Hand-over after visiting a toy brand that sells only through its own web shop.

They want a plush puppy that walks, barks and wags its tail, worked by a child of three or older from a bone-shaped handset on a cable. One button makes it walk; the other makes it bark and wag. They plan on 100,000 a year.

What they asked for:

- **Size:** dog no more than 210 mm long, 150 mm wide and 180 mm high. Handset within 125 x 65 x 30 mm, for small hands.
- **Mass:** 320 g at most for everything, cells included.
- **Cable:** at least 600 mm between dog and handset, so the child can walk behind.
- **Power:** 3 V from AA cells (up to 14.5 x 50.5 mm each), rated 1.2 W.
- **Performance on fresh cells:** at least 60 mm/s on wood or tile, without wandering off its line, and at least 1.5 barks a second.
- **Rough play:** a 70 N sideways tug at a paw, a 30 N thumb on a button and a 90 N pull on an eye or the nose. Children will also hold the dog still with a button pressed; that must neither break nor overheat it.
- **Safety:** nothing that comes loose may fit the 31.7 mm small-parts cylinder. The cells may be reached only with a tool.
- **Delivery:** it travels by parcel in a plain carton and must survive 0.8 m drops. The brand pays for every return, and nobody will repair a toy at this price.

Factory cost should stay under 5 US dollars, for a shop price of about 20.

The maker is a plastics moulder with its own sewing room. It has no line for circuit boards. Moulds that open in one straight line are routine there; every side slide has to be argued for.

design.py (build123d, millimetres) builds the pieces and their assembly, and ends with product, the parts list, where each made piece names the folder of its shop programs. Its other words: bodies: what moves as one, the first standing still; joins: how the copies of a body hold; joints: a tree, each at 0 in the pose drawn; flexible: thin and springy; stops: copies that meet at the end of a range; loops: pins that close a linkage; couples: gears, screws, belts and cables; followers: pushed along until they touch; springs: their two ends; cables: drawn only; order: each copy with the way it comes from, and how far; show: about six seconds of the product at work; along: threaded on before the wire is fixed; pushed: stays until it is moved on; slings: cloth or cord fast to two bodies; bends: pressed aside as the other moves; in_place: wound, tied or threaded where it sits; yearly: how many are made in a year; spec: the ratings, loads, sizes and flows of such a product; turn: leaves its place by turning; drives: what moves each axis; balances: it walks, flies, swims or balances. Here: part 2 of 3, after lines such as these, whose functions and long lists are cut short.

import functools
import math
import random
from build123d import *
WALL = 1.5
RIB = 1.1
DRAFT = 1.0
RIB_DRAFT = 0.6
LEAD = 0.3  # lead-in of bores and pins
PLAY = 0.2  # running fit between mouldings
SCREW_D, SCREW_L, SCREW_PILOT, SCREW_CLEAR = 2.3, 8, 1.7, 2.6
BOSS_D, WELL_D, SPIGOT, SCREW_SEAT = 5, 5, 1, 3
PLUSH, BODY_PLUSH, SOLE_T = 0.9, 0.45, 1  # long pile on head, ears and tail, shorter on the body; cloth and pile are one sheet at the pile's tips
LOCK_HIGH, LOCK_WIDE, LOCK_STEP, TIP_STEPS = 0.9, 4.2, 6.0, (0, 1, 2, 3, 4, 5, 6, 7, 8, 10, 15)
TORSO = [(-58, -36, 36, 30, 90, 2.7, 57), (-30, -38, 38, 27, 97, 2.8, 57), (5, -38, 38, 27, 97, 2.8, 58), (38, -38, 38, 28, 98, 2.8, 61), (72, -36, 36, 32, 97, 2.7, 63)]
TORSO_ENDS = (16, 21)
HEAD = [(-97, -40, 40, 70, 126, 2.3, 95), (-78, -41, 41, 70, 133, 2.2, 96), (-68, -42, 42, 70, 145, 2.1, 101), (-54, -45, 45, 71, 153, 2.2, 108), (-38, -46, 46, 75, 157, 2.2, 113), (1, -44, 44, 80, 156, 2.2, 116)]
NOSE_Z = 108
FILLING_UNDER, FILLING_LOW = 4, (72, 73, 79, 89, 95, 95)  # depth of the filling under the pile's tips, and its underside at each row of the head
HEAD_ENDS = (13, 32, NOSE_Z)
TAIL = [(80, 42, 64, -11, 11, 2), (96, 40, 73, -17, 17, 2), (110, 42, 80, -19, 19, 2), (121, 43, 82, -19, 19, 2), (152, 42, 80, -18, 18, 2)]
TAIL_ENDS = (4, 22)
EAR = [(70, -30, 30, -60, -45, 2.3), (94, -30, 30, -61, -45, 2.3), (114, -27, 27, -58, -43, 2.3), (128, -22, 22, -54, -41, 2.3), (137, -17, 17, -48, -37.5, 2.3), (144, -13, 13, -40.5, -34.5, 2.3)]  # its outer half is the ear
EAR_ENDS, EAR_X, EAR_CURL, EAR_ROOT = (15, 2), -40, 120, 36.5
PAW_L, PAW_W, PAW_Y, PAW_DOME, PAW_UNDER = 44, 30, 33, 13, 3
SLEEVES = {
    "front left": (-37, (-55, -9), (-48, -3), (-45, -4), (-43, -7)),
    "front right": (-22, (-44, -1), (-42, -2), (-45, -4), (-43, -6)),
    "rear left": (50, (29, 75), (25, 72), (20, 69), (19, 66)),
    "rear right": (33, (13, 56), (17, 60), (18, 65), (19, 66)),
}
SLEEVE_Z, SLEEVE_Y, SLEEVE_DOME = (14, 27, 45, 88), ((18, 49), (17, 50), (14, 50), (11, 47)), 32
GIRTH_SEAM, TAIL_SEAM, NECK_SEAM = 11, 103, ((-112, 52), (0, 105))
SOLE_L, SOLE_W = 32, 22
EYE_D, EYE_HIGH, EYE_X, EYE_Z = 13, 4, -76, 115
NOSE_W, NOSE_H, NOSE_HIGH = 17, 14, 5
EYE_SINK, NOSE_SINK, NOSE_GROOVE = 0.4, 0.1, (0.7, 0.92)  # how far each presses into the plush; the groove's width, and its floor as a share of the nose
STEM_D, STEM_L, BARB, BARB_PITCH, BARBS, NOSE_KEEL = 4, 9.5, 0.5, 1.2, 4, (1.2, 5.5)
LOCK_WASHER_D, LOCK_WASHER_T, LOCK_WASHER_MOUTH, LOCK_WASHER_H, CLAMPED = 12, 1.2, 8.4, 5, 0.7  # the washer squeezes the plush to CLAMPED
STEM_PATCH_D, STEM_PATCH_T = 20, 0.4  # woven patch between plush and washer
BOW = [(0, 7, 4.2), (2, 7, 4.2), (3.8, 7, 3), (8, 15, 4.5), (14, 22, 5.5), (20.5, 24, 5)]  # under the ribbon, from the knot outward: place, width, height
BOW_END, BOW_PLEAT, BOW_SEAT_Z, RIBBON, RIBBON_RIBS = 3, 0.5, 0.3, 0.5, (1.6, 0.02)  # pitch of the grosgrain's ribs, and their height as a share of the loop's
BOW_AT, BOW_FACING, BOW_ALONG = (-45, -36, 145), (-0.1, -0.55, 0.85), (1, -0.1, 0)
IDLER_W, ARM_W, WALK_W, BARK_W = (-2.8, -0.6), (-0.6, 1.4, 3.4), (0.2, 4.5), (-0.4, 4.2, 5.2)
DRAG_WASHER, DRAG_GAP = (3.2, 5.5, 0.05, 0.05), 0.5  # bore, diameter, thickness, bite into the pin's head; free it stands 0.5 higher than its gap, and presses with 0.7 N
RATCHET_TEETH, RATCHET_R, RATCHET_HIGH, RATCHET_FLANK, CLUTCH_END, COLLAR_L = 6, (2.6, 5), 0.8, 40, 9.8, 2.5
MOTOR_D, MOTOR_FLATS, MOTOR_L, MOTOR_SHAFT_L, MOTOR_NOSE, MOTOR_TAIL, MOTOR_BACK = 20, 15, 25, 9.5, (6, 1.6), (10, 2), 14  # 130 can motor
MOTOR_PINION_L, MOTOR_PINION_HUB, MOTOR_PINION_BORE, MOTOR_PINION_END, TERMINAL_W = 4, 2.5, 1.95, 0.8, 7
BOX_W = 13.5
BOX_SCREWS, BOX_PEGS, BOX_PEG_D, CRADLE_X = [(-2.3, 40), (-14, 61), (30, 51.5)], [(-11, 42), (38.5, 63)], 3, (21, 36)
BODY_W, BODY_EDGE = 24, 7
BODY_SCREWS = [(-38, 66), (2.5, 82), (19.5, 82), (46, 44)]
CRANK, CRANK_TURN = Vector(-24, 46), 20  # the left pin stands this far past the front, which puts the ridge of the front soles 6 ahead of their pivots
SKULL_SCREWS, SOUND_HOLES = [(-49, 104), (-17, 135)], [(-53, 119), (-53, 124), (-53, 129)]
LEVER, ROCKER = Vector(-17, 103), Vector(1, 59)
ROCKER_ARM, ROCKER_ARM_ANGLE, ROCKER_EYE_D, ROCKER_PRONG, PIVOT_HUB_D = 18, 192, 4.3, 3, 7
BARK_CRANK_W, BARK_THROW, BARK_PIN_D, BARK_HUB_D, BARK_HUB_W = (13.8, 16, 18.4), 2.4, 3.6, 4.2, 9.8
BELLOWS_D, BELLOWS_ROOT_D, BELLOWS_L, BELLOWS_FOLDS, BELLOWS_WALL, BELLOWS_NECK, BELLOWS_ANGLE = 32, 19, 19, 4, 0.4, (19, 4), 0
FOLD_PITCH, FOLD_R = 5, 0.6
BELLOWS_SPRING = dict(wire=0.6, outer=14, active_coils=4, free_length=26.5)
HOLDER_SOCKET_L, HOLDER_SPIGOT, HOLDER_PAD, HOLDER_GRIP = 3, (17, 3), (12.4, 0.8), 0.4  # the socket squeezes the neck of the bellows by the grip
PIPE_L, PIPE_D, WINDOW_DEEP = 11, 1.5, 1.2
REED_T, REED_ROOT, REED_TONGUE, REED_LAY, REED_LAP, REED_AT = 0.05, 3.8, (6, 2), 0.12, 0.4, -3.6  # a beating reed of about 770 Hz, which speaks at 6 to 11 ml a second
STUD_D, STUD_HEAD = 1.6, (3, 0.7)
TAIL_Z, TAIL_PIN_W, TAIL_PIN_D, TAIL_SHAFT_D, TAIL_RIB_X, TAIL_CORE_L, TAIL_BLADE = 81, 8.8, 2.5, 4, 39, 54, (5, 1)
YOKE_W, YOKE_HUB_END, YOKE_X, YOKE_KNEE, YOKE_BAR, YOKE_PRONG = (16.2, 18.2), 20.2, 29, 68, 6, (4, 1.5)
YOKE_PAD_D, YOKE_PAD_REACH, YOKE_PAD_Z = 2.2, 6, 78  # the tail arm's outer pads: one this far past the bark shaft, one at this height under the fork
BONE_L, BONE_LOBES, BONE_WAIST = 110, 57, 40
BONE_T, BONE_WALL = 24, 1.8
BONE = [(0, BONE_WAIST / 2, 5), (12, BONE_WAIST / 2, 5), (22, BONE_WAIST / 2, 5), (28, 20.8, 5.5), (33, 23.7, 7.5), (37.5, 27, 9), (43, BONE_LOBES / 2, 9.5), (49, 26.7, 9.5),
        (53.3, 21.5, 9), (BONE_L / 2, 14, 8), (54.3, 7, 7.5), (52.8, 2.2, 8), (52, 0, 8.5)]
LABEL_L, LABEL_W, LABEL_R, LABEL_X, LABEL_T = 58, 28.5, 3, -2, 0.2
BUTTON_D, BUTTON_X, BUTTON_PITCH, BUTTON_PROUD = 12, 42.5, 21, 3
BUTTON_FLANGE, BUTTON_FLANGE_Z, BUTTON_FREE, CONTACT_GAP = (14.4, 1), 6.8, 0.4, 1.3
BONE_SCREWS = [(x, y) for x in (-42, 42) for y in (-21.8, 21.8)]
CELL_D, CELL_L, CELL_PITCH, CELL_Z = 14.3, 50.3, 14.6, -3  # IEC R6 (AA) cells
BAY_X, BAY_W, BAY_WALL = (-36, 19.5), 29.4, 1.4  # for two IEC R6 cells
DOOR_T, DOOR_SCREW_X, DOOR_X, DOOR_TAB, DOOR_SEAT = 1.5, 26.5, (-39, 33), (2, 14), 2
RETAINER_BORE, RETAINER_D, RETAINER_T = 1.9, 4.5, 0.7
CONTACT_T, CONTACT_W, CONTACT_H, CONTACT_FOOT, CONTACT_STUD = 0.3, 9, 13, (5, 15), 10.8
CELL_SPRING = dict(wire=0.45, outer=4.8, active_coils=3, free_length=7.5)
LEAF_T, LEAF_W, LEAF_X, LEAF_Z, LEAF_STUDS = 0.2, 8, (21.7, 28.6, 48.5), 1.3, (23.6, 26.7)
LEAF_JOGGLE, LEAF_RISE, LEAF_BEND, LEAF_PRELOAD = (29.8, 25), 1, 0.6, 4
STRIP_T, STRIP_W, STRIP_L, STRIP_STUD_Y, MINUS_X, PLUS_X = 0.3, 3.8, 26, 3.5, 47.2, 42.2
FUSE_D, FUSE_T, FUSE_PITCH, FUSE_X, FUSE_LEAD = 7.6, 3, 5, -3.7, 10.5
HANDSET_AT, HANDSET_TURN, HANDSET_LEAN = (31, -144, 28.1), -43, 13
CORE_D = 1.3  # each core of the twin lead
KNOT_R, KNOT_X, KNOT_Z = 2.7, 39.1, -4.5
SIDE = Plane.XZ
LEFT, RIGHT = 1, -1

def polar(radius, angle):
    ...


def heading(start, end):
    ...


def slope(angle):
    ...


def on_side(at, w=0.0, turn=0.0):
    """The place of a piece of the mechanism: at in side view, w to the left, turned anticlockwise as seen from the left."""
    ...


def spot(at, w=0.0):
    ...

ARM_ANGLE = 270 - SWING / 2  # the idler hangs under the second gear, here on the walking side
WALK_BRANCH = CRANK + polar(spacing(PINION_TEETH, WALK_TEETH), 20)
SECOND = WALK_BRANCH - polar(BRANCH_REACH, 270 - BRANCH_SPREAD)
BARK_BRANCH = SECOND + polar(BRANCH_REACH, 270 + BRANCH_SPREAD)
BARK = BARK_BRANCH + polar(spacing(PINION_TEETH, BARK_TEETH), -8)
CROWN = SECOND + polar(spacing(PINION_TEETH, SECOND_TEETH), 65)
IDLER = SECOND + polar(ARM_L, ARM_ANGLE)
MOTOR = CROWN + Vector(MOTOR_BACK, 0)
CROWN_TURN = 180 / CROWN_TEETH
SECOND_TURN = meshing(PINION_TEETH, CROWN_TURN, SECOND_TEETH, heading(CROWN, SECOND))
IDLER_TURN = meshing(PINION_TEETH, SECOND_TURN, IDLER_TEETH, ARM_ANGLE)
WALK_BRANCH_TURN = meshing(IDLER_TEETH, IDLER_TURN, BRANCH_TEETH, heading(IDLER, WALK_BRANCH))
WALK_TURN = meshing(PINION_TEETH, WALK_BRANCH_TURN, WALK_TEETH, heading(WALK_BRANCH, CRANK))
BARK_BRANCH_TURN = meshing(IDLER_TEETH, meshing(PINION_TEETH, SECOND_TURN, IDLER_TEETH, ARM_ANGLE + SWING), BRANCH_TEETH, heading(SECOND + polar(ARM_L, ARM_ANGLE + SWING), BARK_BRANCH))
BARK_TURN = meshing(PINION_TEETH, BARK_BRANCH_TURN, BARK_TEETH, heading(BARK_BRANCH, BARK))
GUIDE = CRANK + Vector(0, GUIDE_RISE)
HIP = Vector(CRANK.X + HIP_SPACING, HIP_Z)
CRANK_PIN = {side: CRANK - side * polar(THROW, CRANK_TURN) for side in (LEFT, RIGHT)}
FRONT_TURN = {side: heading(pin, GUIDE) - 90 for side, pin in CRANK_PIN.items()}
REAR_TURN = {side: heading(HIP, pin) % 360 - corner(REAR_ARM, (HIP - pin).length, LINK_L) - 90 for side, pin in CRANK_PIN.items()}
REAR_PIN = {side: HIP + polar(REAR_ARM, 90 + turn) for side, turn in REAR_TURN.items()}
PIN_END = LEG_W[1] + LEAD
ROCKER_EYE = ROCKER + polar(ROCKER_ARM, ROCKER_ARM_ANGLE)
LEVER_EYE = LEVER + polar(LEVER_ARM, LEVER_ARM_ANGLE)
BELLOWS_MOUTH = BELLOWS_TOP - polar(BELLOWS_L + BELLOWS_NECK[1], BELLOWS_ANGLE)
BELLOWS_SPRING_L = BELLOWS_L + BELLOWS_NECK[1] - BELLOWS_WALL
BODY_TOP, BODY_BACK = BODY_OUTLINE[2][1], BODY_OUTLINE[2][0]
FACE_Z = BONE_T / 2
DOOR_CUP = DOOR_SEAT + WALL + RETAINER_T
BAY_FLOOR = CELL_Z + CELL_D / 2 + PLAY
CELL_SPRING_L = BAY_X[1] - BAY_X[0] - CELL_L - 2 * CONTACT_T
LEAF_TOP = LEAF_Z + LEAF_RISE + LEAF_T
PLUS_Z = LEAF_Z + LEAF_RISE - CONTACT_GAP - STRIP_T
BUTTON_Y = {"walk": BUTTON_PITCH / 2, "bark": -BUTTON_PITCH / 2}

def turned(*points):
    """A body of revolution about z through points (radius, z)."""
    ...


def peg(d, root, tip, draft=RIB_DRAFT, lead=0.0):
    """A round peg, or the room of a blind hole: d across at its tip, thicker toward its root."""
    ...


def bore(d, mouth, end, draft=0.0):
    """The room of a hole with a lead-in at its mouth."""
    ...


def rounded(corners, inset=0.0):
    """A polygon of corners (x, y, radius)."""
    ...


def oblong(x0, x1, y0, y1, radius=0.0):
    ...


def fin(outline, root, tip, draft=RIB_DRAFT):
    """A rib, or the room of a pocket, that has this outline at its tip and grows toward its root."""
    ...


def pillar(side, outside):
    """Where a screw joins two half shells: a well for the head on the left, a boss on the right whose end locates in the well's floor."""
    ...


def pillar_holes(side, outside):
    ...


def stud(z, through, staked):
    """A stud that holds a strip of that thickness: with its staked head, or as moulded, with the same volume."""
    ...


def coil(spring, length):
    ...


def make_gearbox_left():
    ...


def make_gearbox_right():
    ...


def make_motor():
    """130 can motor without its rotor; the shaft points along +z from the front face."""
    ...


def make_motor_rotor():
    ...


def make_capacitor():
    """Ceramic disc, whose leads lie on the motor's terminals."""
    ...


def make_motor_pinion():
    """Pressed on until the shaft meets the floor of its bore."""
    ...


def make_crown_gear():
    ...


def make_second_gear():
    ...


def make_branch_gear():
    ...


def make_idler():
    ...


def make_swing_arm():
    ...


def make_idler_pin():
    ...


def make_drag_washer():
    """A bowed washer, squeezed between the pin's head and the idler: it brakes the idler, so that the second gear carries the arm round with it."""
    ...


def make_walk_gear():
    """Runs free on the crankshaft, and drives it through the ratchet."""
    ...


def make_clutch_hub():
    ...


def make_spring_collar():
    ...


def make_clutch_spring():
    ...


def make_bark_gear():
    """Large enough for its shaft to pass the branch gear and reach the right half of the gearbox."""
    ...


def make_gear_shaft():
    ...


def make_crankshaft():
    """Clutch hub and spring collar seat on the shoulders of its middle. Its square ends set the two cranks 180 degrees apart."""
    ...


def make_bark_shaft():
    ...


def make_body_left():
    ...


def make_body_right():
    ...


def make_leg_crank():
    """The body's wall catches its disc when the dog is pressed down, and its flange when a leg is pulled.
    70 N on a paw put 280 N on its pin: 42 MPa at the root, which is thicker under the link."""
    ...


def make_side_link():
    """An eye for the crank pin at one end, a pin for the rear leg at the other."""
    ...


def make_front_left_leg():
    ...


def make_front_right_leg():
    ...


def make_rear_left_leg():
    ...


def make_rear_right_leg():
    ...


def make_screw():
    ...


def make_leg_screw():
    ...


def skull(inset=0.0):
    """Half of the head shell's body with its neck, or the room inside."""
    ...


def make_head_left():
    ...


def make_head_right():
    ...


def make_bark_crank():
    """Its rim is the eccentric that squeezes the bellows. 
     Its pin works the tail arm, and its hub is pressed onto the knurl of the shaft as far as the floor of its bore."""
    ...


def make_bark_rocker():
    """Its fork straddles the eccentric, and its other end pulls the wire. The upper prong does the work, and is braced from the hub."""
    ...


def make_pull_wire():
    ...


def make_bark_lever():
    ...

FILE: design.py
def bellows_body(inset=0.0, below=0.0):
    """The bellows, standing on its mouth, or with inset the room inside. Its deep folds give at about 0.6 N a millimetre, and its working stroke of 2.1 drives out 1.1 ml, at up to 9 ml a second."""
    neck_d, neck_l = BELLOWS_NECK
    top, span = neck_l + BELLOWS_L, Vector((BELLOWS_D - BELLOWS_ROOT_D) / 2 - 2 * FOLD_R, FOLD_PITCH / 2)
    flank = math.atan2(span.Y, span.X) - math.asin(2 * FOLD_R / span.length)
    beyond = FOLD_R / math.sin(flank) - FOLD_R  # from a rounded fold to where its flanks meet
    folds = [(BELLOWS_D / 2 + beyond if k % 2 else BELLOWS_ROOT_D / 2 - beyond, neck_l + BELLOWS_L / 2 + (k - BELLOWS_FOLDS) * FOLD_PITCH / 2, FOLD_R) for k in range(1, 2 * BELLOWS_FOLDS)]
    side = [(neck_d / 2, -3, 0), (neck_d / 2, neck_l, FOLD_R), *folds, (neck_d / 2, top, FOLD_R)]
    section = [*side, *((-r, z, e) for r, z, e in side[::-1])]
    half = rounded(section, inset) & oblong(0, BELLOWS_D, -below, top)
    return Solid.revolve(Plane.XZ * half.face(), 360, Axis.Z)


def make_bellows():
    """Only its outside is exact: the neck stays 1.5 thick with a bore of 16, so it is held from outside, and the spring has room. Drawn at its mean wall"""
    with BuildPart() as bellows:
        add(bellows_body())
        add(bellows_body(BELLOWS_WALL, 1), mode=Mode.SUBTRACT)
    return bellows.part


def make_bellows_spring():
    return coil(BELLOWS_SPRING, BELLOWS_SPRING_L)


def make_reed_holder(staked=True):
    """A cap on the bellows' neck. The seat falls away under the reed's tongue, which the air beats against it as it leaves through window and pipe.
    The air in the narrow pipe keeps the tongue swinging, so that a fast stroke does not blow it shut."""
    (pad_d, seat), (spigot_d, spigot_l) = HOLDER_PAD, HOLDER_SPIGOT
    root, (long, wide) = REED_AT + REED_ROOT / 2, REED_TONGUE
    with BuildPart() as holder:
        add([peg(BELLOWS_NECK[0] + 2 * RIB + LEAD, -WALL, HOLDER_SOCKET_L, DRAFT), peg(spigot_d, -WALL, -WALL - spigot_l, DRAFT, LEAD)])
        add([bore(BELLOWS_NECK[0] - HOLDER_GRIP, HOLDER_SOCKET_L, 0), peg(spigot_d - 2 * WALL, -WALL - spigot_l, -WALL, DRAFT)], mode=Mode.SUBTRACT)
        add(peg(pad_d, 0, seat))  # the pad centres the spring
        with BuildSketch(Plane.XZ):
            Polygon((root, seat), (root + long + PLAY, seat - REED_LAY), (root + long + PLAY, seat), align=None)
        extrude(amount=wide / 2 + PLAY, both=True, mode=Mode.SUBTRACT)
        add(fin(oblong(root + REED_LAP, root + long - REED_LAP, REED_LAP - wide / 2, wide / 2 - REED_LAP), seat, seat - WINDOW_DEEP), mode=Mode.SUBTRACT)
        with Locations((root + long / 2, 0)):
            add(peg(PIPE_D + 2 * RIB + PLAY, -WALL, -WALL - PIPE_L))
            add(peg(PIPE_D, -WALL - PIPE_L, seat - WINDOW_DEEP), mode=Mode.SUBTRACT)
        with Locations((REED_AT, 0)):
            add(stud(seat, REED_T, staked))
        with Locations(*((REED_AT, way * (REED_ROOT / 2 + 0.6)) for way in (1, -1))):  # keep the tongue square to its window
            add(peg(1.1, seat, seat + 0.6, 0))
    return holder.part


def reed_outline():
    root, (long, wide) = REED_ROOT / 2, REED_TONGUE
    upper = [(root + long, wide / 2, 0.3), (root, wide / 2, 0.2), (root, root, 0.3), (-root, root, 0.3)]
    return [*upper, *((x, -y, r) for x, y, r in upper[::-1])]


def make_flat(outline, holes, thickness):
    """A flat stamping with holes (x, y, d)."""
    with BuildPart() as flat:
        with BuildSketch():
            add(rounded(outline))
            for x, y, d in holes:
                with Locations((x, y)):
                    Circle(d / 2, mode=Mode.SUBTRACT)
        extrude(amount=thickness)
    return flat.part


REED_HOLES = [(0, 0, STUD_D + 0.1)]


def make_reed():
    return make_flat(reed_outline(), REED_HOLES, REED_T)


# ================================================================ tail
def make_tail_arm():
    """A slotted arm on the gearbox's stud. The bark crank's pin swings it 6 degrees each way, and its fork rocks the tail.
    Two pads slide on the body's wall and one on the gearbox, so that the arm can't tilt off either pin."""
    slot, (wide, thick), gap = BARK_PIN_D + PLAY, YOKE_PRONG, TAIL_PIN_D + 2 * PLAY
    way, knee, top = heading(ROCKER, BARK), Vector(YOKE_X, YOKE_KNEE), TAIL_Z + gap / 2 + thick + PLAY
    heel = BARK + polar(BARK_THROW + 1, way)
    with BuildPart() as arm:
        with BuildSketch(Plane.XY.offset(YOKE_W[0])):
            for start, end in ((ROCKER, BARK), (ROCKER, knee), (heel, knee)):
                SlotCenterPoint((start + end) / 2, end, YOKE_BAR - 1)
            add(oblong(YOKE_X - YOKE_BAR / 2, YOKE_X + YOKE_BAR / 2, YOKE_KNEE - YOKE_BAR / 2, top, 1))
            with Locations(BARK):
                SlotOverall(2 * BARK_THROW + slot + YOKE_BAR, slot + YOKE_BAR - 0.6, rotation=way)
                SlotOverall(2 * BARK_THROW + slot + 0.6, slot, rotation=way, mode=Mode.SUBTRACT)
        extrude(amount=YOKE_W[1] - YOKE_W[0])
        with Locations(ROCKER):
            add(peg(PIVOT_HUB_D, YOKE_W[0], YOKE_HUB_END))
            add(bore(BOX_PEG_D + LEAD, YOKE_W[0], YOKE_HUB_END), mode=Mode.SUBTRACT)
        for y in (TAIL_Z + gap / 2, TAIL_Z - gap / 2 - thick):
            add(fin(oblong(YOKE_X - wide / 2, YOKE_X + wide / 2, y, y + thick, 0.7), YOKE_W[0], TAIL_PIN_W - 2.5))
        with Locations(BARK + polar(YOKE_PAD_REACH, way), (YOKE_X, YOKE_PAD_Z)):
            add(peg(YOKE_PAD_D, YOKE_W[1], BODY_W - WALL - PLAY, DRAFT, PLAY))
        with Locations(knee):
            add(peg(YOKE_PAD_D, YOKE_W[0], BOX_W + LEAD, DRAFT, PLAY))
    return arm.part


TAIL_ARM_X, TAIL_PIN_X = (TAIL_RIB_X - 3.5, TAIL_RIB_X - 0.9), YOKE_X - 4


def make_tail_core():
    """A Z of pin, arm and shaft, with the blade that stands in the tail. The blade is thin: it bends aside in a hand, and spares pin and fork."""
    (front, back), (wide, thick), collar = TAIL_ARM_X, TAIL_BLADE, BODY_BACK + 0.3
    with BuildPart() as core:
        with BuildSketch(Plane.YZ.offset(front + 1)):
            Circle(TAIL_SHAFT_D / 2)
        extrude(amount=collar + wide - front)
        add([fin(oblong(front, back, -2.8, 2.8, 0.5), 0, w) for w in (TAIL_PIN_W + 2.2, -3.2)])
        with BuildSketch(Plane.YZ.offset(front + 1)):
            with Locations((0, TAIL_PIN_W)):
                Circle(TAIL_PIN_D / 2)
        extrude(amount=TAIL_PIN_X - front - 1)
        with BuildSketch(Plane.XZ):  # gusset of the pin
            Polygon((front + 1, 0), (front + 1, TAIL_PIN_W), (front - 1.5, TAIL_PIN_W), (front - 0.3, 0), align=None)
        extrude(amount=TAIL_PIN_D / 2, both=True)
        add([fin(oblong(collar, collar + WALL, -3.2, 3.2, 0.5), 0, way * 3.2) for way in (1, -1)])
        with BuildSketch():
            with Locations((collar + 0.5 + wide / 2, TAIL_CORE_L / 2 - 1)):
                SlotOverall(TAIL_CORE_L + 2, wide, rotation=90)
        extrude(amount=thick / 2, both=True)
    return core.part


# ================================================================ handset
@functools.cache
def bone(inset=0.0):
    """The half of the bone above its parting, or with inset the room inside."""
    half = [*BONE, *((x, -y, e) for x, y, e in BONE[-2::-1])]
    rim = [*half[:-1], *((-x, y, e) for x, y, e in half[:0:-1])][::-1]
    points = [Vector(x, y) for x, y, _ in rim]
    runs = [0.0]
    for a, b in zip(points, [*points[1:], points[0]]):
        runs.append(runs[-1] + (b - a).length)
    ways = [(points[(k + 1) % len(points)] - p).normalized() + (p - points[k - 1]).normalized() for k, p in enumerate(points)]
    sections = []
    for angle in range(0, 82, 9):
        z = (FACE_Z - inset) * math.sin(math.radians(angle)) / math.sin(math.radians(81))
        inward = [inset + z * slope(1.5) + (edge - inset) * (1 - math.cos(math.radians(angle))) / (1 - math.cos(math.radians(81))) for *_, edge in rim]
        ring = [p + Vector(-w.Y, w.X).normalized() * depth + Vector(0, 0, z) for p, w, depth in zip(points, ways, inward)]
        sections.append(Wire([Edge.make_spline(ring, periodic=True, parameters=runs)]))
    return Solid.make_loft(sections)


def label_outline(grow=0.0):
    return [(LABEL_X + a * (LABEL_L / 2 + grow), b * (LABEL_W / 2 + grow), LABEL_R + grow) for a, b in ((-1, -1), (1, -1), (1, 1), (-1, 1))]


def button_holes():
    return [Pos(BUTTON_X, y) * peg(BUTTON_D + 2 * PLAY, BUTTON_FLANGE_Z, FACE_Z + 1) for y in BUTTON_Y.values()]


def make_handset_front():
    with BuildPart() as shell:
        add(bone())
        add(bone(BONE_WALL), mode=Mode.SUBTRACT)
        with BuildPart(mode=Mode.PRIVATE) as fittings:
            with Locations(*BONE_SCREWS):
                add(pillar(RIGHT, FACE_Z))
            with Locations(*((BUTTON_X, y) for y in BUTTON_Y.values())):  # guide collars
                add(peg(BUTTON_FLANGE[0] + 0.2, FACE_Z, BUTTON_FLANGE_Z))
            add(bone(BONE_WALL / 2).fuse(Solid.make_box(BONE_L, BONE_LOBES, SPIGOT, Plane((-BONE_L / 2, -BONE_LOBES / 2, -SPIGOT)))), mode=Mode.INTERSECT)
        add(fittings.part)
        with Locations(*BONE_SCREWS):
            add(bore(SCREW_PILOT, -SPIGOT, SCREW_L + 1, RIB_DRAFT), mode=Mode.SUBTRACT)
        add(button_holes(), mode=Mode.SUBTRACT)
        extrude(Pos(0, 0, FACE_Z - LABEL_T) * rounded(label_outline(0.1)), 1, mode=Mode.SUBTRACT)
        add(cable_notch(), mode=Mode.SUBTRACT)
    return shell.part


def cable_notch():
    return fin(oblong(BONE[-1][0] - 3, BONE[-1][0] + 3, -CORE_D - 0.05, CORE_D + 0.05), 0, CORE_D / 2 + 0.05)


def contact_places():
    """Each cell contact stands against an end wall of the bay: x, y, width, and the way into the bay."""
    return [(BAY_X[1], CELL_PITCH / 2, CONTACT_W, -1), (BAY_X[1], -CELL_PITCH / 2, CONTACT_W, -1), (BAY_X[0], 0, CELL_PITCH + CONTACT_W, 1)]


def door_room():
    """What the door and the cells take out of the handset's back."""
    back = -FACE_Z
    return [fin(oblong(*BAY_X, -BAY_W / 2, BAY_W / 2, 1), back, BAY_FLOOR), fin(oblong(*DOOR_X, -BAY_W / 2 - 0.3, BAY_W / 2 + 0.3, 1.5), back, back + DOOR_T),
            Pos(DOOR_SCREW_X, 0) * peg(WELL_D + 2 * RIB + 2 * PLAY, back, back + DOOR_CUP),
            Solid.make_box(BAY_X[0] - DOOR_X[0], DOOR_TAB[1] + 2 * PLAY, BONE_WALL + 2, Plane((DOOR_X[0], -DOOR_TAB[1] / 2 - PLAY, back)))]


def tab_room():
    """Where the door's tab hooks under the wall."""
    return Solid.make_box(BAY_WALL + 0.5, DOOR_TAB[1] + 2 * PLAY, 2, Plane((DOOR_X[0] - BAY_WALL - 0.5, -DOOR_TAB[1] / 2 - PLAY, BONE_WALL - FACE_Z)))


def make_handset_back(staked=True):
    back, roof, side = -FACE_Z, BAY_FLOOR + BAY_WALL, BAY_W / 2 + BAY_WALL
    with BuildPart() as shell:
        add(bone().mirror(Plane.XY))
        add(bone(BONE_WALL).mirror(Plane.XY), mode=Mode.SUBTRACT)
        with BuildPart(mode=Mode.PRIVATE) as fittings:
            # cell bay, and the ledge of its door
            add(fin(oblong(BAY_X[0] - BAY_WALL, BAY_X[1] + BAY_WALL, -side, side, 2), back, roof))
            add(fin(oblong(DOOR_X[0] - BAY_WALL, DOOR_X[1] + BAY_WALL, -BONE_WAIST / 2, BONE_WAIST / 2), back, back + DOOR_T + BAY_WALL))
            add(fin(oblong(-30, BAY_X[1], -BONE_WAIST / 2, BONE_WAIST / 2), back, back + 5))
            with Locations((DOOR_SCREW_X, 0)):
                add([peg(WELL_D + 4 * RIB + 2 * PLAY + 2, back, back + DOOR_CUP + BAY_WALL), peg(BOSS_D, back, -1)])
            with Locations(*BONE_SCREWS):
                add(pillar(LEFT, FACE_Z).mirror(Plane.XY))
            # pedestals of the switch leaves and of the two fixed strips; under each button an anvil carries the plus strip
            for y in BUTTON_Y.values():
                add([fin(oblong(BAY_X[1] + 1, LEAF_X[1] - 0.2, y - 1.3, y + 1.3, 0.5), back, LEAF_Z), Pos(PLUS_X, y) * peg(STRIP_W, back, PLUS_Z, DRAFT)])
            # ribs that brace the pedestals against the cable's knot
            add([fin(oblong(PLUS_X, MINUS_X, way * STRIP_STUD_Y - RIB / 2, way * STRIP_STUD_Y + RIB / 2), back, -1) for way in (1, -1)])
            for x, z in ((PLUS_X, PLUS_Z), (MINUS_X, LEAF_TOP)):
                with Locations((x, STRIP_STUD_Y), (x, -STRIP_STUD_Y)):
                    add(peg(3, back, z, DRAFT))
            add(bone(BONE_WALL / 2).mirror(Plane.XY).fuse(Solid.make_box(BONE_L, BONE_LOBES, FACE_Z, Plane((-BONE_L / 2, -BONE_LOBES / 2, 0)))), mode=Mode.INTERSECT)
        add(fittings.part)
        add(door_room(), mode=Mode.SUBTRACT)
        add(tab_room(), mode=Mode.SUBTRACT)
        with Locations((DOOR_SCREW_X, 0)):
            add(bore(SCREW_PILOT, back + DOOR_CUP, -1, RIB_DRAFT), mode=Mode.SUBTRACT)
        with Locations(*BONE_SCREWS):
            add([hole.mirror(Plane.XY) for hole in pillar_holes(LEFT, FACE_Z)], mode=Mode.SUBTRACT)
        for x, y, wide, way in contact_places():
            with Locations((x + way * 0.6, y, BAY_FLOOR)):
                Box(1.2, wide + 2 * PLAY, BAY_WALL, align=(Align.CENTER, Align.CENTER, Align.MIN), mode=Mode.SUBTRACT)
            with Locations((x + way * CONTACT_STUD, y)):
                add(stud(roof, CONTACT_T, staked))
        # each contact drops in with its spring already on it, at its free length
        window = CONTACT_T + CELL_SPRING["free_length"] + 2 * PLAY
        for x, way in ((BAY_X[0], 1), (BAY_X[1], -1)):
            with Locations((x + way * window / 2, way * CELL_PITCH / 2, BAY_FLOOR)):
                Box(window, CELL_SPRING["outer"] + 2 * PLAY, BAY_WALL, align=(Align.CENTER, Align.CENTER, Align.MIN), mode=Mode.SUBTRACT)
        # the leaves and the plus strip are pressed onto their pedestals, so one stud and one locating pin hold each; the minus strip is pressed off them and has two studs
        seats = [*(((LEAF_STUDS[0], y), (LEAF_STUDS[1], y), LEAF_Z, LEAF_T) for y in BUTTON_Y.values()), ((PLUS_X, STRIP_STUD_Y), (PLUS_X, -STRIP_STUD_Y), PLUS_Z, STRIP_T)]
        for stud_at, pin_at, z, thickness in seats:
            add([Pos(*stud_at) * stud(z, thickness, staked), Pos(*pin_at) * peg(STUD_D, z, z + 1, lead=LEAD)])
        with Locations((MINUS_X, STRIP_STUD_Y), (MINUS_X, -STRIP_STUD_Y)):
            add(stud(LEAF_TOP, STRIP_T, staked))
        add(cable_notch().mirror(Plane.XY), mode=Mode.SUBTRACT)
    return shell.part


def make_battery_door():
    back = -FACE_Z
    with BuildPart() as door:
        extrude(Pos(0, 0, back) * oblong(DOOR_X[0] + PLAY, DOOR_X[1] - PLAY, -BAY_W / 2 - 0.1, BAY_W / 2 + 0.1, 1.4), DOOR_T)
        with BuildSketch(Plane.XZ):
            x, under = DOOR_X[0] + PLAY, back + BONE_WALL + 0.1
            Polygon((x, back + DOOR_T), (x + DOOR_T, back + DOOR_T), (x + DOOR_T, under + DOOR_T), (x - DOOR_TAB[0], under + DOOR_T), (x - DOOR_TAB[0], under + LEAD), (x - DOOR_TAB[0] + 0.6, under), (x, under), align=None)
        extrude(amount=DOOR_TAB[1] / 2, both=True)
        with Locations((DOOR_SCREW_X, 0)):
            add(peg(WELL_D + 2 * RIB, back + DOOR_T, back + DOOR_CUP))
            add([peg(WELL_D, back, back + DOOR_SEAT), peg(SCREW_CLEAR, back, back + DOOR_CUP, 0), peg(WELL_D, back + DOOR_CUP, back + DOOR_CUP - RETAINER_T)], mode=Mode.SUBTRACT)
    return door.part


def make_retaining_washer():
    """It grips the thread of the door's screw under the door, so that the screw stays in the door."""
    with BuildPart() as washer:
        with BuildSketch():
            Circle(RETAINER_D / 2)
            Circle(RETAINER_BORE / 2, mode=Mode.SUBTRACT)
        extrude(amount=RETAINER_T)
    return washer.part


def make_button():
    """Its pin stands clear of the leaf at rest, and bottoms on leaf, plus strip and anvil, so that the finger's own force makes the contact."""
    (flange_d, flange_t), top = BUTTON_FLANGE, FACE_Z + BUTTON_PROUD
    with BuildPart() as button:
        add(peg(BUTTON_D - 0.1, BUTTON_FLANGE_Z, top))
        fillet(button.edges().filter_by(GeomType.CIRCLE).sort_by(Axis.Z)[-1], 0.7)
        add(peg(flange_d, BUTTON_FLANGE_Z - flange_t, BUTTON_FLANGE_Z, 0))
        add(peg(BUTTON_D - 2 * WALL, BUTTON_FLANGE_Z - flange_t, top - WALL), mode=Mode.SUBTRACT)
        add(peg(2.2, top - WALL, LEAF_TOP + BUTTON_FREE, lead=LEAD))
    return button.part


def make_label():
    return make_flat(label_outline(), [], LABEL_T)


def make_cell():
    with BuildPart() as cell:
        add(turned((0, 0), (6.75, 0), (CELL_D / 2, 0.5), (CELL_D / 2, CELL_L - 1.7), (6.75, CELL_L - 1.2), (2.55, CELL_L - 1.2), (2.55, CELL_L), (0, CELL_L)))
    return cell.part


def make_cell_spring():
    return coil(CELL_SPRING, CELL_SPRING_L)


def make_contact(wide):
    """A plate that hangs into the bay at x = 0, and a foot on z = 0 that is staked to the bay's roof."""
    foot_w, foot_l = CONTACT_FOOT
    with BuildPart() as contact:
        with BuildSketch(Plane.XZ):
            add(rounded([(0, -CONTACT_H, 0), (CONTACT_T, -CONTACT_H, 0), (CONTACT_T, 0, CONTACT_T), (foot_l, 0, 0), (foot_l, CONTACT_T, 0), (0, CONTACT_T, 2 * CONTACT_T)]))
        extrude(amount=foot_w / 2, both=True)
        with BuildSketch(Plane.YZ):
            add(oblong(-wide / 2, wide / 2, -CONTACT_H, -1, 1))
        extrude(amount=CONTACT_T)
        with Locations((CONTACT_STUD, 0)):
            add(peg(STUD_D + 0.1, 0, CONTACT_T, 0), mode=Mode.SUBTRACT)
    return contact.part


def make_cell_terminal():
    return make_contact(CONTACT_W)


def make_cell_bridge():
    return make_contact(CELL_PITCH + CONTACT_W)


def leaf_plan(stretch=0.0):
    """The switch leaf from above; its blank is longer by stretch."""
    start, _, end = LEAF_X
    return [(end + stretch, LEAF_W / 2, 1), (start, LEAF_W / 2, 0.6), (start, -LEAF_W / 2, 0.6), (end + stretch, -LEAF_W / 2, 1)]


def make_switch_leaf():
    """Changeover contact and return spring of a button: at rest it presses up against the minus strip."""
    (x, angle), (start, _, end) = LEAF_JOGGLE, LEAF_X
    run, shift = LEAF_RISE / slope(angle), LEAF_T * slope(angle / 2)
    with BuildPart() as leaf:
        with BuildSketch(Plane.XZ):
            add(rounded([(start, 0, 0), (x, 0, LEAF_BEND + LEAF_T), (x + run, LEAF_RISE, LEAF_BEND), (end, LEAF_RISE, 0), (end, LEAF_RISE + LEAF_T, 0),
                         (x + run - shift, LEAF_RISE + LEAF_T, LEAF_BEND + LEAF_T), (x - shift, LEAF_T, LEAF_BEND), (start, LEAF_T, 0)]))
        extrude(amount=LEAF_W, both=True)
        extrude(rounded(leaf_plan()), 2 * LEAF_RISE, both=True, mode=Mode.INTERSECT)
        with Locations(*((x, 0) for x in LEAF_STUDS)):
            add(peg(STUD_D + 0.1, 0, LEAF_T, 0), mode=Mode.SUBTRACT)
    return leaf.part


STRIP_OUTLINE = [(a * STRIP_L / 2, b * STRIP_W / 2, 0.8) for a, b in ((-1, -1), (1, -1), (1, 1), (-1, 1))]
STRIP_HOLES = [(way * STRIP_STUD_Y, 0, STUD_D + 0.1) for way in (-1, 1)]


def make_fixed_strip():
    return make_flat(STRIP_OUTLINE, STRIP_HOLES, STRIP_T)


def make_cable_knot():
    """A turn of the twin lead round itself, which takes a pull: under the dog's back, and in the handset behind the pedestals of the plus strip."""
    with BuildPart() as knot:
        Torus(KNOT_R, CORE_D)
    return knot.part


def make_fuse():
    with BuildPart() as fuse:
        add(peg(FUSE_D, 0, FUSE_T, 0))
        fillet(fuse.edges().filter_by(GeomType.CIRCLE), 0.4)
        with BuildSketch(Plane.YZ):
            with Locations(*((way * FUSE_PITCH / 2, CONTACT_T + 0.25) for way in (-1, 1))):
                Circle(0.25)
        extrude(amount=FUSE_LEAD)
    return fuse.part


# ================================================================ plush
def dome(row, depth, pole=None):
    """Rows that close an end over depth; pole is the height of its tip."""
    x, a0, a1, b0, b1, n, mid = row
    a, b = (a0 + a1) / 2, mid if pole is None else pole
    return [(x + depth * (1 - math.sqrt(1 - f * f)), a + (a0 - a) * f, a + (a1 - a) * f, b + (b0 - b) * f, b + (b1 - b) * f, n, b + (mid - b) * f)
            for f in (0.12, 0.2, 0.3, 0.4, 0.5, 0.6, 0.7, 0.8, 0.87, 0.93, 0.97, 0.99, 1)]


def even(rows, ends, step):
    """Rows at even steps, on curves that pass through the given ones and never overshoot them. They close up at the tips, where a loft would ripple."""
    rows = [(*r[:6], r[6] if len(r) > 6 else (r[3] + r[4]) / 2) for r in rows]
    rows = [*dome(rows[0], ends[0], *ends[2:]), *rows[1:-1], *dome(rows[-1], -ends[1])[::-1]]
    steps = [math.hypot(b[0] - a[0], max(abs(v - u) for u, v in zip(a[1:5], b[1:5]))) for a, b in zip(rows, rows[1:])]
    rates = [[(v - u) / h for u, v in zip(a, b)] for a, b, h in zip(rows, rows[1:], steps)]
    slopes = [rates[0], *([2 * p * q / (p + q) if p * q > 0 else 0 for p, q in zip(a, b)] for a, b in zip(rates, rates[1:])), rates[-1]]
    out, length, tip = [], sum(steps), [0.1 * step * k for k in TIP_STEPS]
    count = 3 * round((length - 2 * tip[-1]) / step / 3 - 2 / 3) + 2
    for s in (*tip, *(tip[-1] + (length - 2 * tip[-1]) * i / count for i in range(1, count)), *(length - v for v in tip[::-1])):
        k = 0
        while k < len(steps) - 1 and s > steps[k]:
            s, k = s - steps[k], k + 1
        t, h = s / steps[k], steps[k]
        out.append([(1 + 2 * t) * (1 - t) ** 2 * a + t * (1 - t) ** 2 * h * p + t * t * (3 - 2 * t) * b + t * t * (t - 1) * h * q for a, b, p, q in zip(rows[k], rows[k + 1], slopes[k], slopes[k + 1])])
    return out


def ring(row, count, place):
    """Points round the section of a row, from the middle seam on; place turns (along, across, across) into a point."""
    s, a0, a1, b0, b1, n, mid = row
    points, start = [], 0 if place is upright else -math.pi / 2
    for k in range(count):
        c, d = math.cos(t := start + 2 * math.pi * k / count), math.sin(t)
        r = (abs(c) ** n + abs(d) ** n) ** (-1 / n)
        points.append(place(s, (a0 + a1) / 2 + (a1 - a0) / 2 * r * c, mid + (b1 - mid if d > 0 else mid - b0) * r * d))
    return points


def locks(rows, count):
    """Heights of the pile on a net of points: staggered locks that rise toward their tips, each leaning a little."""
    dice, heights = random.Random(rows * count), [[0.0] * count for _ in range(rows)]
    for k in range(0, count, 2):
        first = -dice.randrange(3)
        while first < rows:
            long, high, lean = dice.choice((3, 3, 4)), dice.uniform(1.1, 2), dice.choice((-1, 0, 1))
            for j in range(max(-first, 0), min(long - 1, rows - first)):
                for beside in (-1, 0, 1):
                    line, at = heights[first + j], (k + beside) % count
                    line[at] = max(line[at], high * (j + 1) / (long - 1) * (1 - abs(beside - lean * (j / (long - 1) - 0.3))))
            first += long
    return heights


def loop(points):
    """A smooth closed line through the points, in two halves."""
    way = lambda k: (points[(k + 1) % len(points)] - points[k - 1]) / 2
    half, closed = len(points) // 2, [*points, points[0]]
    return Wire([Edge.make_spline(closed[a:b + 1], tangents=[way(a), way(b % len(points))], parameters=list(range(b - a + 1)), scale=False) for a, b in ((0, half), (half, len(points)))])


def upright(s, a, b):
    return Vector(a, b, s)


def furry(rows, ends, under=0.0, place=Vector, pile=lambda point: 1.0, coarse=1.0, step=LOCK_STEP):
    """A solid lofted through rows, with locks of fur along it, or the room under a sheet of that thickness. pile: from 0 to 1, how high the locks stand at a point."""
    rows = even(rows, ends, step * coarse)
    count = 2 * round(max(r[2] - r[1] + r[4] - r[3] for r in rows) * 0.85 / LOCK_WIDE / coarse)
    net, heights, last, along = [ring(r, count, place) for r in rows], locks(len(rows), count), len(rows) - 1, place(1, 0, 0) - place(0, 0, 0)
    sections = []
    for i, line in enumerate(net):
        points = []
        for k, point in enumerate(line):
            across = line[(k + 1) % count] - line[k - 1]
            normal = across.cross(net[min(i + 1, last)][k] - net[max(i - 1, 0)][k]).normalized()
            fade = min(1, across.length / 1.6 / LOCK_WIDE, max(min(i, last - i) - len(TIP_STEPS) + 2, 0) / 2) ** 2 * pile(point)
            tip = max(1 - min(i, last - i) / len(TIP_STEPS), 0) ** 3
            normal = normal * (1 - tip) + along * (tip if 2 * i > last else -tip)
            points.append(point + normal * (LOCK_HIGH * fade * (heights[i][k] - 0.5) - under))
        sections.append(loop(points))
    return Solid.make_loft(sections[::-1])


def smooth(point):
    return 0.0

def on_head(x, z, side):
    """The plane that touches the head at this place of its side view."""
    rows = even(HEAD, HEAD_ENDS, 0.25)

    def surface(x, z):
        s, _, half, low, high, n, mid = min(rows, key=lambda r: abs(r[0] - x))
        return Vector(s, -side * half * (1 - ((z - mid) / (high - mid if z > mid else low - mid)) ** n) ** (1 / n), z)

    normal = (surface(x + 4, z) - surface(x - 4, z)).cross(surface(x, z + 4) - surface(x, z - 4)) * side
    return Plane(surface(x, z), x_dir=normal.cross(Vector(0, 0, 1)), z_dir=normal)


EYE_SEAT = {side: on_head(EYE_X, EYE_Z, side) for side in (LEFT, RIGHT)}
NOSE_SEAT = Plane((dome(HEAD[0], HEAD_ENDS[0])[0][0], 0, NOSE_Z), x_dir=(0, -1, 0), z_dir=(-1, 0, 0))


def head_pile(point):
    """The pile lies flat round the eyes and the nose, and under the ears."""
    flat = [(NOSE_SEAT.origin, NOSE_W / 2 + 3), *((seat.origin, EYE_D / 2 + 2) for seat in EYE_SEAT.values())] + [(Vector(EAR_X, way * 41, 134), 17) for way in (1, -1)]
    return min(max(min((point - at).length - reach for at, reach in flat) / LOCK_STEP, 0), 1)


def sleeve(name, under):
    middle, *spans = SLEEVES[name]
    across = [(PAW_Y - PAW_W / 2, PAW_Y + PAW_W / 2), *SLEEVE_Y]
    rows = [(z, *x, *(y if "right" in name else (-y[1], -y[0])), 2.3) for z, x, y in zip((-PAW_UNDER, *SLEEVE_Z), [(middle - PAW_L / 2, middle + PAW_L / 2), *spans], across)]
    return furry(rows, (PAW_DOME, SLEEVE_DOME), under, upright, lambda point: min(max(point.Z - 4, 0) / 8, 1))


@functools.cache
def trunk(under):
    return furry(TORSO, TORSO_ENDS, under)


@functools.cache
def head(under):
    return furry(HEAD, HEAD_ENDS, under, pile=head_pile)


@functools.cache
def tail(under):
    return furry(TAIL, TAIL_ENDS, under, upright)


def quarter(name, under):
    """Trunk and one leg, with the foot of the head or of the tail."""
    return trunk(under).fuse(sleeve(name, under)).fuse(head(under) if "front" in name else tail(under))


def panel_room(outline, side):
    """The room of a panel: this outline in side view, from the middle seam outward."""
    return Solid.extrude(Face(Wire.make_polygon([(x, 0, z) for x, z in outline])), (0, -70 * side, 0))


def body_panel_outline(name):
    if "front" in name:
        return [(NECK_SEAM[0][0], SOLE_T), (GIRTH_SEAM, SOLE_T), (GIRTH_SEAM, NECK_SEAM[1][1]), *NECK_SEAM[::-1]]
    return [(GIRTH_SEAM, SOLE_T), (100, SOLE_T), (100, TAIL_SEAM), (GIRTH_SEAM, TAIL_SEAM)]


HEAD_PANEL_OUTLINE = [*NECK_SEAM, (GIRTH_SEAM, NECK_SEAM[1][1]), (GIRTH_SEAM, 170), (NECK_SEAM[0][0], 170)]


def cable_gap():
    """The seams are left open where the twin lead enters the back."""
    return Solid.make_box(CORE_D + 0.1, 2 * CORE_D + 0.2, 10, Plane((GIRTH_SEAM - CORE_D / 2 - 0.05, -CORE_D - 0.1, BODY_TOP + 1)))


def make_body_plush(name):
    """A quarter of the body's plush with the sleeve of its leg, open at the sole."""
    with BuildPart() as panel:
        add(quarter(name, 0))
        add(quarter(name, BODY_PLUSH), mode=Mode.SUBTRACT)
        add(panel_room(body_panel_outline(name), LEFT if "left" in name else RIGHT), mode=Mode.INTERSECT)
        add(cable_gap(), mode=Mode.SUBTRACT)
    return panel.part


def make_front_left_plush():
    return make_body_plush("front left")


def make_front_right_plush():
    return make_body_plush("front right")


def make_rear_left_plush():
    return make_body_plush("rear left")


def make_rear_right_plush():
    return make_body_plush("rear right")


def eye_hole(side, grow=0.0):
    centre = EYE_SEAT[side].from_local_coords((0, 0, -PLUSH / 2))
    return Solid.make_cylinder(STEM_D / 2 + 0.1 + grow, 200, Plane((centre.X, 100, centre.Z), z_dir=(0, -1, 0)))


def make_head_plush(side):
    with BuildPart() as panel:
        add(head(0))
        add(head(PLUSH), mode=Mode.SUBTRACT)
        add(panel_room(HEAD_PANEL_OUTLINE, side), mode=Mode.INTERSECT)
        add([eye_hole(side), NOSE_SEAT * peg(STEM_D, 1, -3, 0), NOSE_SEAT * nose_keel(1, -3)], mode=Mode.SUBTRACT)
    return panel.part


def make_head_left_plush():
    return make_head_plush(LEFT)


def make_head_right_plush():
    return make_head_plush(RIGHT)


def make_stem_patch(seat):
    """Woven cloth that lies against the plush from behind, and spreads the pull of a stem's lock washer."""
    with BuildPart() as patch:
        add(head(PLUSH))
        add(Solid.make_cylinder(STEM_PATCH_D / 2, 12, seat.offset(-10)), mode=Mode.INTERSECT)
        add(Pos(seat.z_dir * -STEM_PATCH_T) * head(PLUSH), mode=Mode.SUBTRACT)
        add(Solid.make_cylinder(STEM_D / 2 + 0.1, 12, seat.offset(-10)), mode=Mode.SUBTRACT)
    return patch.part


def make_eye_left_patch():
    return make_stem_patch(EYE_SEAT[LEFT])


def make_eye_right_patch():
    return make_stem_patch(EYE_SEAT[RIGHT])


def make_nose_patch():
    return make_stem_patch(NOSE_SEAT)


def make_tail_sleeve():
    with BuildPart() as sock:
        add(tail(0))
        split(bisect_by=Plane.XY.offset(TAIL_SEAM))
        add(tail(PLUSH), mode=Mode.SUBTRACT)
    return sock.part


def ear(under):
    """The left ear about x = 0; it curls round the head, and its pile lies flat along the seam."""
    return furry(EAR, EAR_ENDS, under - PLUSH, lambda s, a, b: Vector(a, b + a * a / EAR_CURL, s), lambda point: float(point.Y - point.X ** 2 / EAR_CURL < -52 + max(point.Z - 125, 0) * 0.5 - 3 * (point.Z < 120)))


def ear_outside():
    """The room outside the ear's edge seam, which runs round it where it is widest and ends in the opening at its root."""
    middle = [Vector(0, (outer + inner) / 2, z) for z, _, _, outer, inner, _ in EAR[:-1]]
    top, reach, sections = EAR[-1][0], EAR[0][2] + 5, []
    seam = Edge.make_spline([middle[0] + (0, 3, -5), *middle, (0, -EAR_ROOT, top - 2), (0, 6 - EAR_ROOT, top + 2)])
    for k in range(21):
        at = seam.position_at(k / 20)
        ends = [at + (way * reach, reach ** 2 / EAR_CURL, 0) for way in (-1, 1)]
        far = [Vector(end.X, -2 * reach, at.Z) for end in ends]
        sections.append(Wire([Edge.make_three_point_arc(ends[0], at, ends[1]), *Wire.make_polygon([ends[1], *far[::-1], ends[0]], close=False).edges()]))
    return Solid.make_loft(sections)


def ear_section(under):
    """The ear's section along its edge seam."""
    outside = ear_outside()
    return min((ear(under) & outside).faces(), key=lambda face: outside.shell().distance_to(face.position_at(0.5, 0.5)))


def make_ear():
    """The outer panel, which is sewn round its edge to the lining, and with it to the head."""
    with BuildPart() as panel:
        add(ear(0))
        split(bisect_by=SIDE.offset(EAR_ROOT))
        add(ear(PLUSH), mode=Mode.SUBTRACT)
        add(ear_outside(), mode=Mode.INTERSECT)
    return panel.part


def make_ear_lining():
    with BuildPart() as panel:
        add(Solid.extrude(ear_section(0), (0, PLUSH, 0)))
        split(bisect_by=SIDE.offset(EAR_ROOT))
    return panel.part


def sole_outline():
    return [(p.X, p.Y) for p in ring((0, -SOLE_L / 2, SOLE_L / 2, -SOLE_W / 2, SOLE_W / 2, 2.3, 0), 32, upright)]


def make_sole_patch():
    with BuildPart() as patch:
        with BuildSketch():
            with BuildLine():
                Spline(*sole_outline(), periodic=True)
            make_face()
        extrude(amount=SOLE_T)
    return patch.part


def bow(under):
    """Two loops of ribbed ribbon with a pleat along each, and the knot between them; or the room under the ribbon."""
    rows = [(way * x, -wide / 2, wide / 2, -high, high, 3) for way, half in ((-1, BOW[::-1]), (1, BOW[1:])) for x, wide, high in half]
    pleat = lambda x, y: 1 - BOW_PLEAT * math.exp(-(y / (1.5 + 0.08 * abs(x))) ** 2 - ((abs(x) - 10) / 6) ** 2)
    pitch, high = RIBBON_RIBS
    ribs = lambda x: 1 + high * math.cos(2 * math.pi * x / pitch) * (BOW[2][0] < abs(x) < BOW[-1][0] - BOW_END / 2)
    return furry(rows, (BOW_END, BOW_END), under - RIBBON, lambda x, y, z: Vector(x, y, z * pleat(x, y) * ribs(x)), smooth, 0.3, pitch)


def make_bow():
    with BuildPart() as ribbon:
        add(bow(0))
        add(bow(RIBBON), mode=Mode.SUBTRACT)
        split(bisect_by=Plane.XY.offset(BOW_SEAT_Z))
    return ribbon.part


def barbed_stem():
    """The ratchet stem of an eye or of the nose, behind z = 0."""
    r, first = STEM_D / 2, BARB_PITCH * (BARBS - 2) - CLAMPED - STEM_PATCH_T - LOCK_WASHER_H
    rings = [(r + high, first - k * BARB_PITCH - land) for k in range(BARBS) for high, land in ((0, 0), (BARB, 0), (BARB, LEAD))]
    return turned((0, 0), (r, 0), *rings, (r - BARB, -STEM_L), (0, -STEM_L))


def nose_keel(root, tip, grow=0.0):
    """A keel under the nose's stem, which lies in a gap of the middle seam and keeps the nose upright."""
    wide, long = NOSE_KEEL
    return Solid.make_box(wide + 2 * grow, long + grow, abs(tip - root), Plane((-wide / 2 - grow, -long - grow, min(root, tip))))


def make_eye():
    with BuildPart() as eye:
        with BuildSketch(Plane.XZ):
            with BuildLine():
                Polyline((0, EYE_HIGH), (0, 0), (EYE_D / 2, 0), (EYE_D / 2, 0.6))
                TangentArc((0, EYE_HIGH), (EYE_D / 2, 0.6), tangent=(1, 0))
            make_face()
        revolve(axis=Axis.Z)
        add(barbed_stem())
    return eye.part


def nose_body(share=1.0):
    outline = [(0, -0.53), (0.26, -0.36), (0.48, 0.08), (0.42, 0.36), (0, 0.47), (-0.42, 0.36), (-0.48, 0.08), (-0.26, -0.36)]
    return Solid.make_loft([Wire([Edge.make_spline([Vector(x * NOSE_W * size, y * NOSE_H * size, z * NOSE_HIGH) * share for x, y in outline], periodic=True, parameters=list(range(9)))])
                            for size, z in ((1, 0), (0.96, 0.3), (0.86, 0.58), (0.68, 0.8), (0.44, 0.94), (0.2, 1))])


def make_nose():
    """A rounded triangle, point down, with two nostrils and a groove from between them to the point."""
    wide, floor = NOSE_GROOVE
    with BuildPart() as nose:
        add(nose_body())
        with Locations(*((way * 0.2 * NOSE_W, 0, NOSE_HIGH + 0.6) for way in (1, -1))):
            Sphere(2, rotation=(90, 0, 0), mode=Mode.SUBTRACT)
        with BuildPart(mode=Mode.SUBTRACT):
            with Locations((0, 0, 1)):
                Box(wide, NOSE_H, NOSE_HIGH, align=(Align.CENTER, Align.MAX, Align.MIN))
            add(nose_body(floor), mode=Mode.SUBTRACT)
        add([barbed_stem(), nose_keel(0, 0.1 - CLAMPED)])
    return nose.part


def lip_slits():
    return [Rot(0, 0, turn) * Solid.make_box(LOCK_WASHER_D / 2, 0.8, LOCK_WASHER_H, Plane((STEM_D / 2 - 0.5, -0.4, -LOCK_WASHER_T - LOCK_WASHER_H))) for turn in range(45, 360, 90)]


def make_lock_washer():
    """Its cone, slit in four, springs over the rings. A pull of 90 N presses the fingers end on, with 17 MPa."""
    r, mouth, finger = STEM_D / 2 + 0.03, LOCK_WASHER_MOUTH / 2, 1
    root = mouth + finger - (mouth - r) * LOCK_WASHER_T / LOCK_WASHER_H
    with BuildPart() as washer:
        add(turned((mouth, 0), (LOCK_WASHER_D / 2, 0), (LOCK_WASHER_D / 2, -LOCK_WASHER_T), (root, -LOCK_WASHER_T), (r + finger, -LOCK_WASHER_H), (r, -LOCK_WASHER_H)))
        add(lip_slits(), mode=Mode.SUBTRACT)
    return washer.part


def make_head_filling():
    """Fibre between the head shell and the plush, in muzzle, cheeks and crown."""
    shell = SIDE * skull()
    with BuildPart() as filling:
        add(furry([(*row[:3], low, *row[4:6], max(row[6], low + 20)) for row, low in zip(HEAD, FILLING_LOW)], HEAD_ENDS, FILLING_UNDER, pile=smooth, coarse=2))
        add([shell, shell.mirror(SIDE)], mode=Mode.SUBTRACT)
    return filling.part


def make_tail_filling():
    with BuildPart() as filling:
        add(furry(TAIL, TAIL_ENDS, PLUSH + LOCK_HIGH / 2, upright, smooth))
        split(bisect_by=Plane.XY.offset(TAIL_SEAM + 1))
        add(on_side((0, TAIL_Z)) * make_tail_core(), mode=Mode.SUBTRACT)
    return filling.part


# ================================================================ places of the copies
HANDSET = Pos(*HANDSET_AT) * Rot(0, 0, HANDSET_TURN) * Rot(90 - HANDSET_LEAN, 0, 0)
MIDDLE = on_side(Vector())
FLIP = Rot(180, 0, 0)
MOTOR_AXIS = Plane(spot(MOTOR), x_dir=(0, -1, 0), z_dir=(-1, 0, 0)).location
BELLOWS_AXIS = on_side(BELLOWS_MOUTH, 0, BELLOWS_ANGLE) * Rot(0, 90, 0)
BOW_SEAT = Plane(BOW_AT, x_dir=Vector(BOW_FACING).cross(Vector(BOW_ALONG)).cross(Vector(BOW_FACING)), z_dir=BOW_FACING)
ROOF_Z = BAY_FLOOR + BAY_WALL
CELL_START = BAY_X[0] + CONTACT_T
CELL_END = BAY_X[1] - CONTACT_T
LINK_TURN = {side: heading(CRANK_PIN[side], REAR_PIN[side]) for side in (LEFT, RIGHT)}
SEATS = [*(seat.offset(-EYE_SINK) for seat in EYE_SEAT.values()), NOSE_SEAT.offset(-NOSE_SINK)]


def outward(at, side, w):
    """A place on that side of the dog, with z pointing outward."""
    return on_side(at, side * w) * (Location() if side == LEFT else FLIP)


def along_bay(x, y, way, z=CELL_Z):
    return HANDSET * Pos(x, y, z) * Rot(0, 90 * way, 0)


if __name__ == "__main__":
    screw, leg_screw, shaft, branch, crank, link = make_screw(), make_leg_screw(), make_gear_shaft(), make_branch_gear(), make_leg_crank(), make_side_link()
    patch, flap, lining, eye, washer, button, knot = make_sole_patch(), make_ear(), make_ear_lining(), make_eye(), make_lock_washer(), make_button(), make_cable_knot()
    cell, cell_spring, terminal, leaf, strip = make_cell(), make_cell_spring(), make_cell_terminal(), make_switch_leaf(), make_fixed_strip()
    assembly = Compound(children=[
        MIDDLE * make_body_right(),  # Body shell right-1
        MIDDLE * make_body_left(),  # Body shell left-1
        MIDDLE * make_gearbox_right(),  # Gearbox right-1
        MIDDLE * make_gearbox_left(),  # Gearbox left-1
        MIDDLE * make_head_right(),  # Head shell right-1
        MIDDLE * make_head_left(),  # Head shell left-1
        *[on_side(at, SCREW_SEAT) * screw for at in (*BOX_SCREWS, *SKULL_SCREWS, *BODY_SCREWS)],  # Screw
        *[HANDSET * Pos(x, y, -SCREW_SEAT) * FLIP * screw for x, y in BONE_SCREWS],  # Screw
        HANDSET * Pos(DOOR_SCREW_X, 0, DOOR_SEAT - FACE_Z) * FLIP * screw,  # Screw-14
        HANDSET * Pos(DOOR_SCREW_X, 0, DOOR_CUP - RETAINER_T - FACE_Z) * make_retaining_washer(),  # Retaining washer-1
        MOTOR_AXIS * make_motor(),  # Motor-1
        MOTOR_AXIS * make_motor_rotor(),  # Motor rotor-1
        MOTOR_AXIS * Pos(0, 0, -MOTOR_L - 3.7) * make_capacitor(),  # Capacitor-1
        MOTOR_AXIS * Pos(0, 0, MOTOR_SHAFT_L - MOTOR_PINION_L) * make_motor_pinion(),  # Motor pinion-1
        *[on_side(at) * shaft for at in (CROWN, SECOND, WALK_BRANCH, BARK_BRANCH, LEVER)],  # Gear shaft
        on_side(CROWN, 0, CROWN_TURN) * make_crown_gear(),  # Crown gear-1
        on_side(SECOND, 0, SECOND_TURN) * make_second_gear(),  # Second gear-1
        on_side(SECOND, 0, ARM_ANGLE) * make_swing_arm(),  # Swing arm-1
        on_side(IDLER, 0, IDLER_TURN) * make_idler(),  # Idler-1
        on_side(IDLER) * make_idler_pin(),  # Idler pin-1
        on_side(IDLER, IDLER_W[0] - DRAG_GAP) * make_drag_washer(),  # Drag washer-1
        on_side(WALK_BRANCH, 0, WALK_BRANCH_TURN) * branch,  # Branch gear-1
        on_side(BARK_BRANCH, 0, BARK_BRANCH_TURN) * branch,  # Branch gear-2
        on_side(CRANK, 0, CRANK_TURN) * make_crankshaft(),  # Crankshaft-1
        on_side(CRANK, 0, WALK_TURN) * make_walk_gear(),  # Walk gear-1
        on_side(CRANK, 0, WALK_TURN) * make_clutch_hub(),  # Clutch hub-1
        on_side(CRANK, COLLAR_L - CLUTCH_END) * make_clutch_spring(),  # Clutch spring-1
        on_side(CRANK, -CLUTCH_END) * make_spring_collar(),  # Spring collar-1
        *[on_side(CRANK, 0, CRANK_TURN) * Rot(0, turn, 0) * crank for turn in (0, 180)],  # Leg crank
        on_side(CRANK_PIN[LEFT], 0, LINK_TURN[LEFT]) * link,  # Side link-1
        on_side(CRANK_PIN[RIGHT], 0, LINK_TURN[RIGHT]) * FLIP * link,  # Side link-2
        on_side(CRANK_PIN[LEFT], 0, FRONT_TURN[LEFT]) * make_front_left_leg(),  # Front left leg-1
        on_side(CRANK_PIN[RIGHT], 0, FRONT_TURN[RIGHT]) * make_front_right_leg(),  # Front right leg-1
        on_side(HIP, 0, REAR_TURN[LEFT]) * make_rear_left_leg(),  # Rear left leg-1
        on_side(HIP, 0, REAR_TURN[RIGHT]) * make_rear_right_leg(),  # Rear right leg-1
        *[outward(at, side, PIN_END) * leg_screw for side in (LEFT, RIGHT) for at in (CRANK_PIN[side], GUIDE, HIP)],  # Leg screw
        on_side(BARK) * make_bark_shaft(),  # Bark shaft-1
        on_side(BARK, 0, BARK_TURN) * make_bark_gear(),  # Bark gear-1
        on_side(BARK) * make_bark_crank(),  # Bark crank-1
        on_side(ROCKER) * make_bark_rocker(),  # Bark rocker-1
        on_side(ROCKER_EYE, 0, heading(ROCKER_EYE, LEVER_EYE)) * make_pull_wire(),  # Pull wire-1
        on_side(LEVER) * make_bark_lever(),  # Bark lever-1
        BELLOWS_AXIS * make_bellows(),  # Bellows-1
        BELLOWS_AXIS * make_bellows_spring(),  # Bellows spring-1
        BELLOWS_AXIS * make_reed_holder(),  # Reed holder-1
        BELLOWS_AXIS * Pos(REED_AT, 0, HOLDER_PAD[1]) * make_reed(),  # Reed-1
        MIDDLE * make_tail_arm(),  # Tail arm-1
        on_side((0, TAIL_Z)) * make_tail_core(),  # Tail core-1
        make_tail_filling(),  # Tail filling-1
        make_tail_sleeve(),  # Tail sleeve-1
        make_head_filling(),  # Head filling-1
        make_head_left_plush(),  # Head plush left-1
        make_head_right_plush(),  # Head plush right-1
        make_eye_left_patch(),  # Eye patch left-1
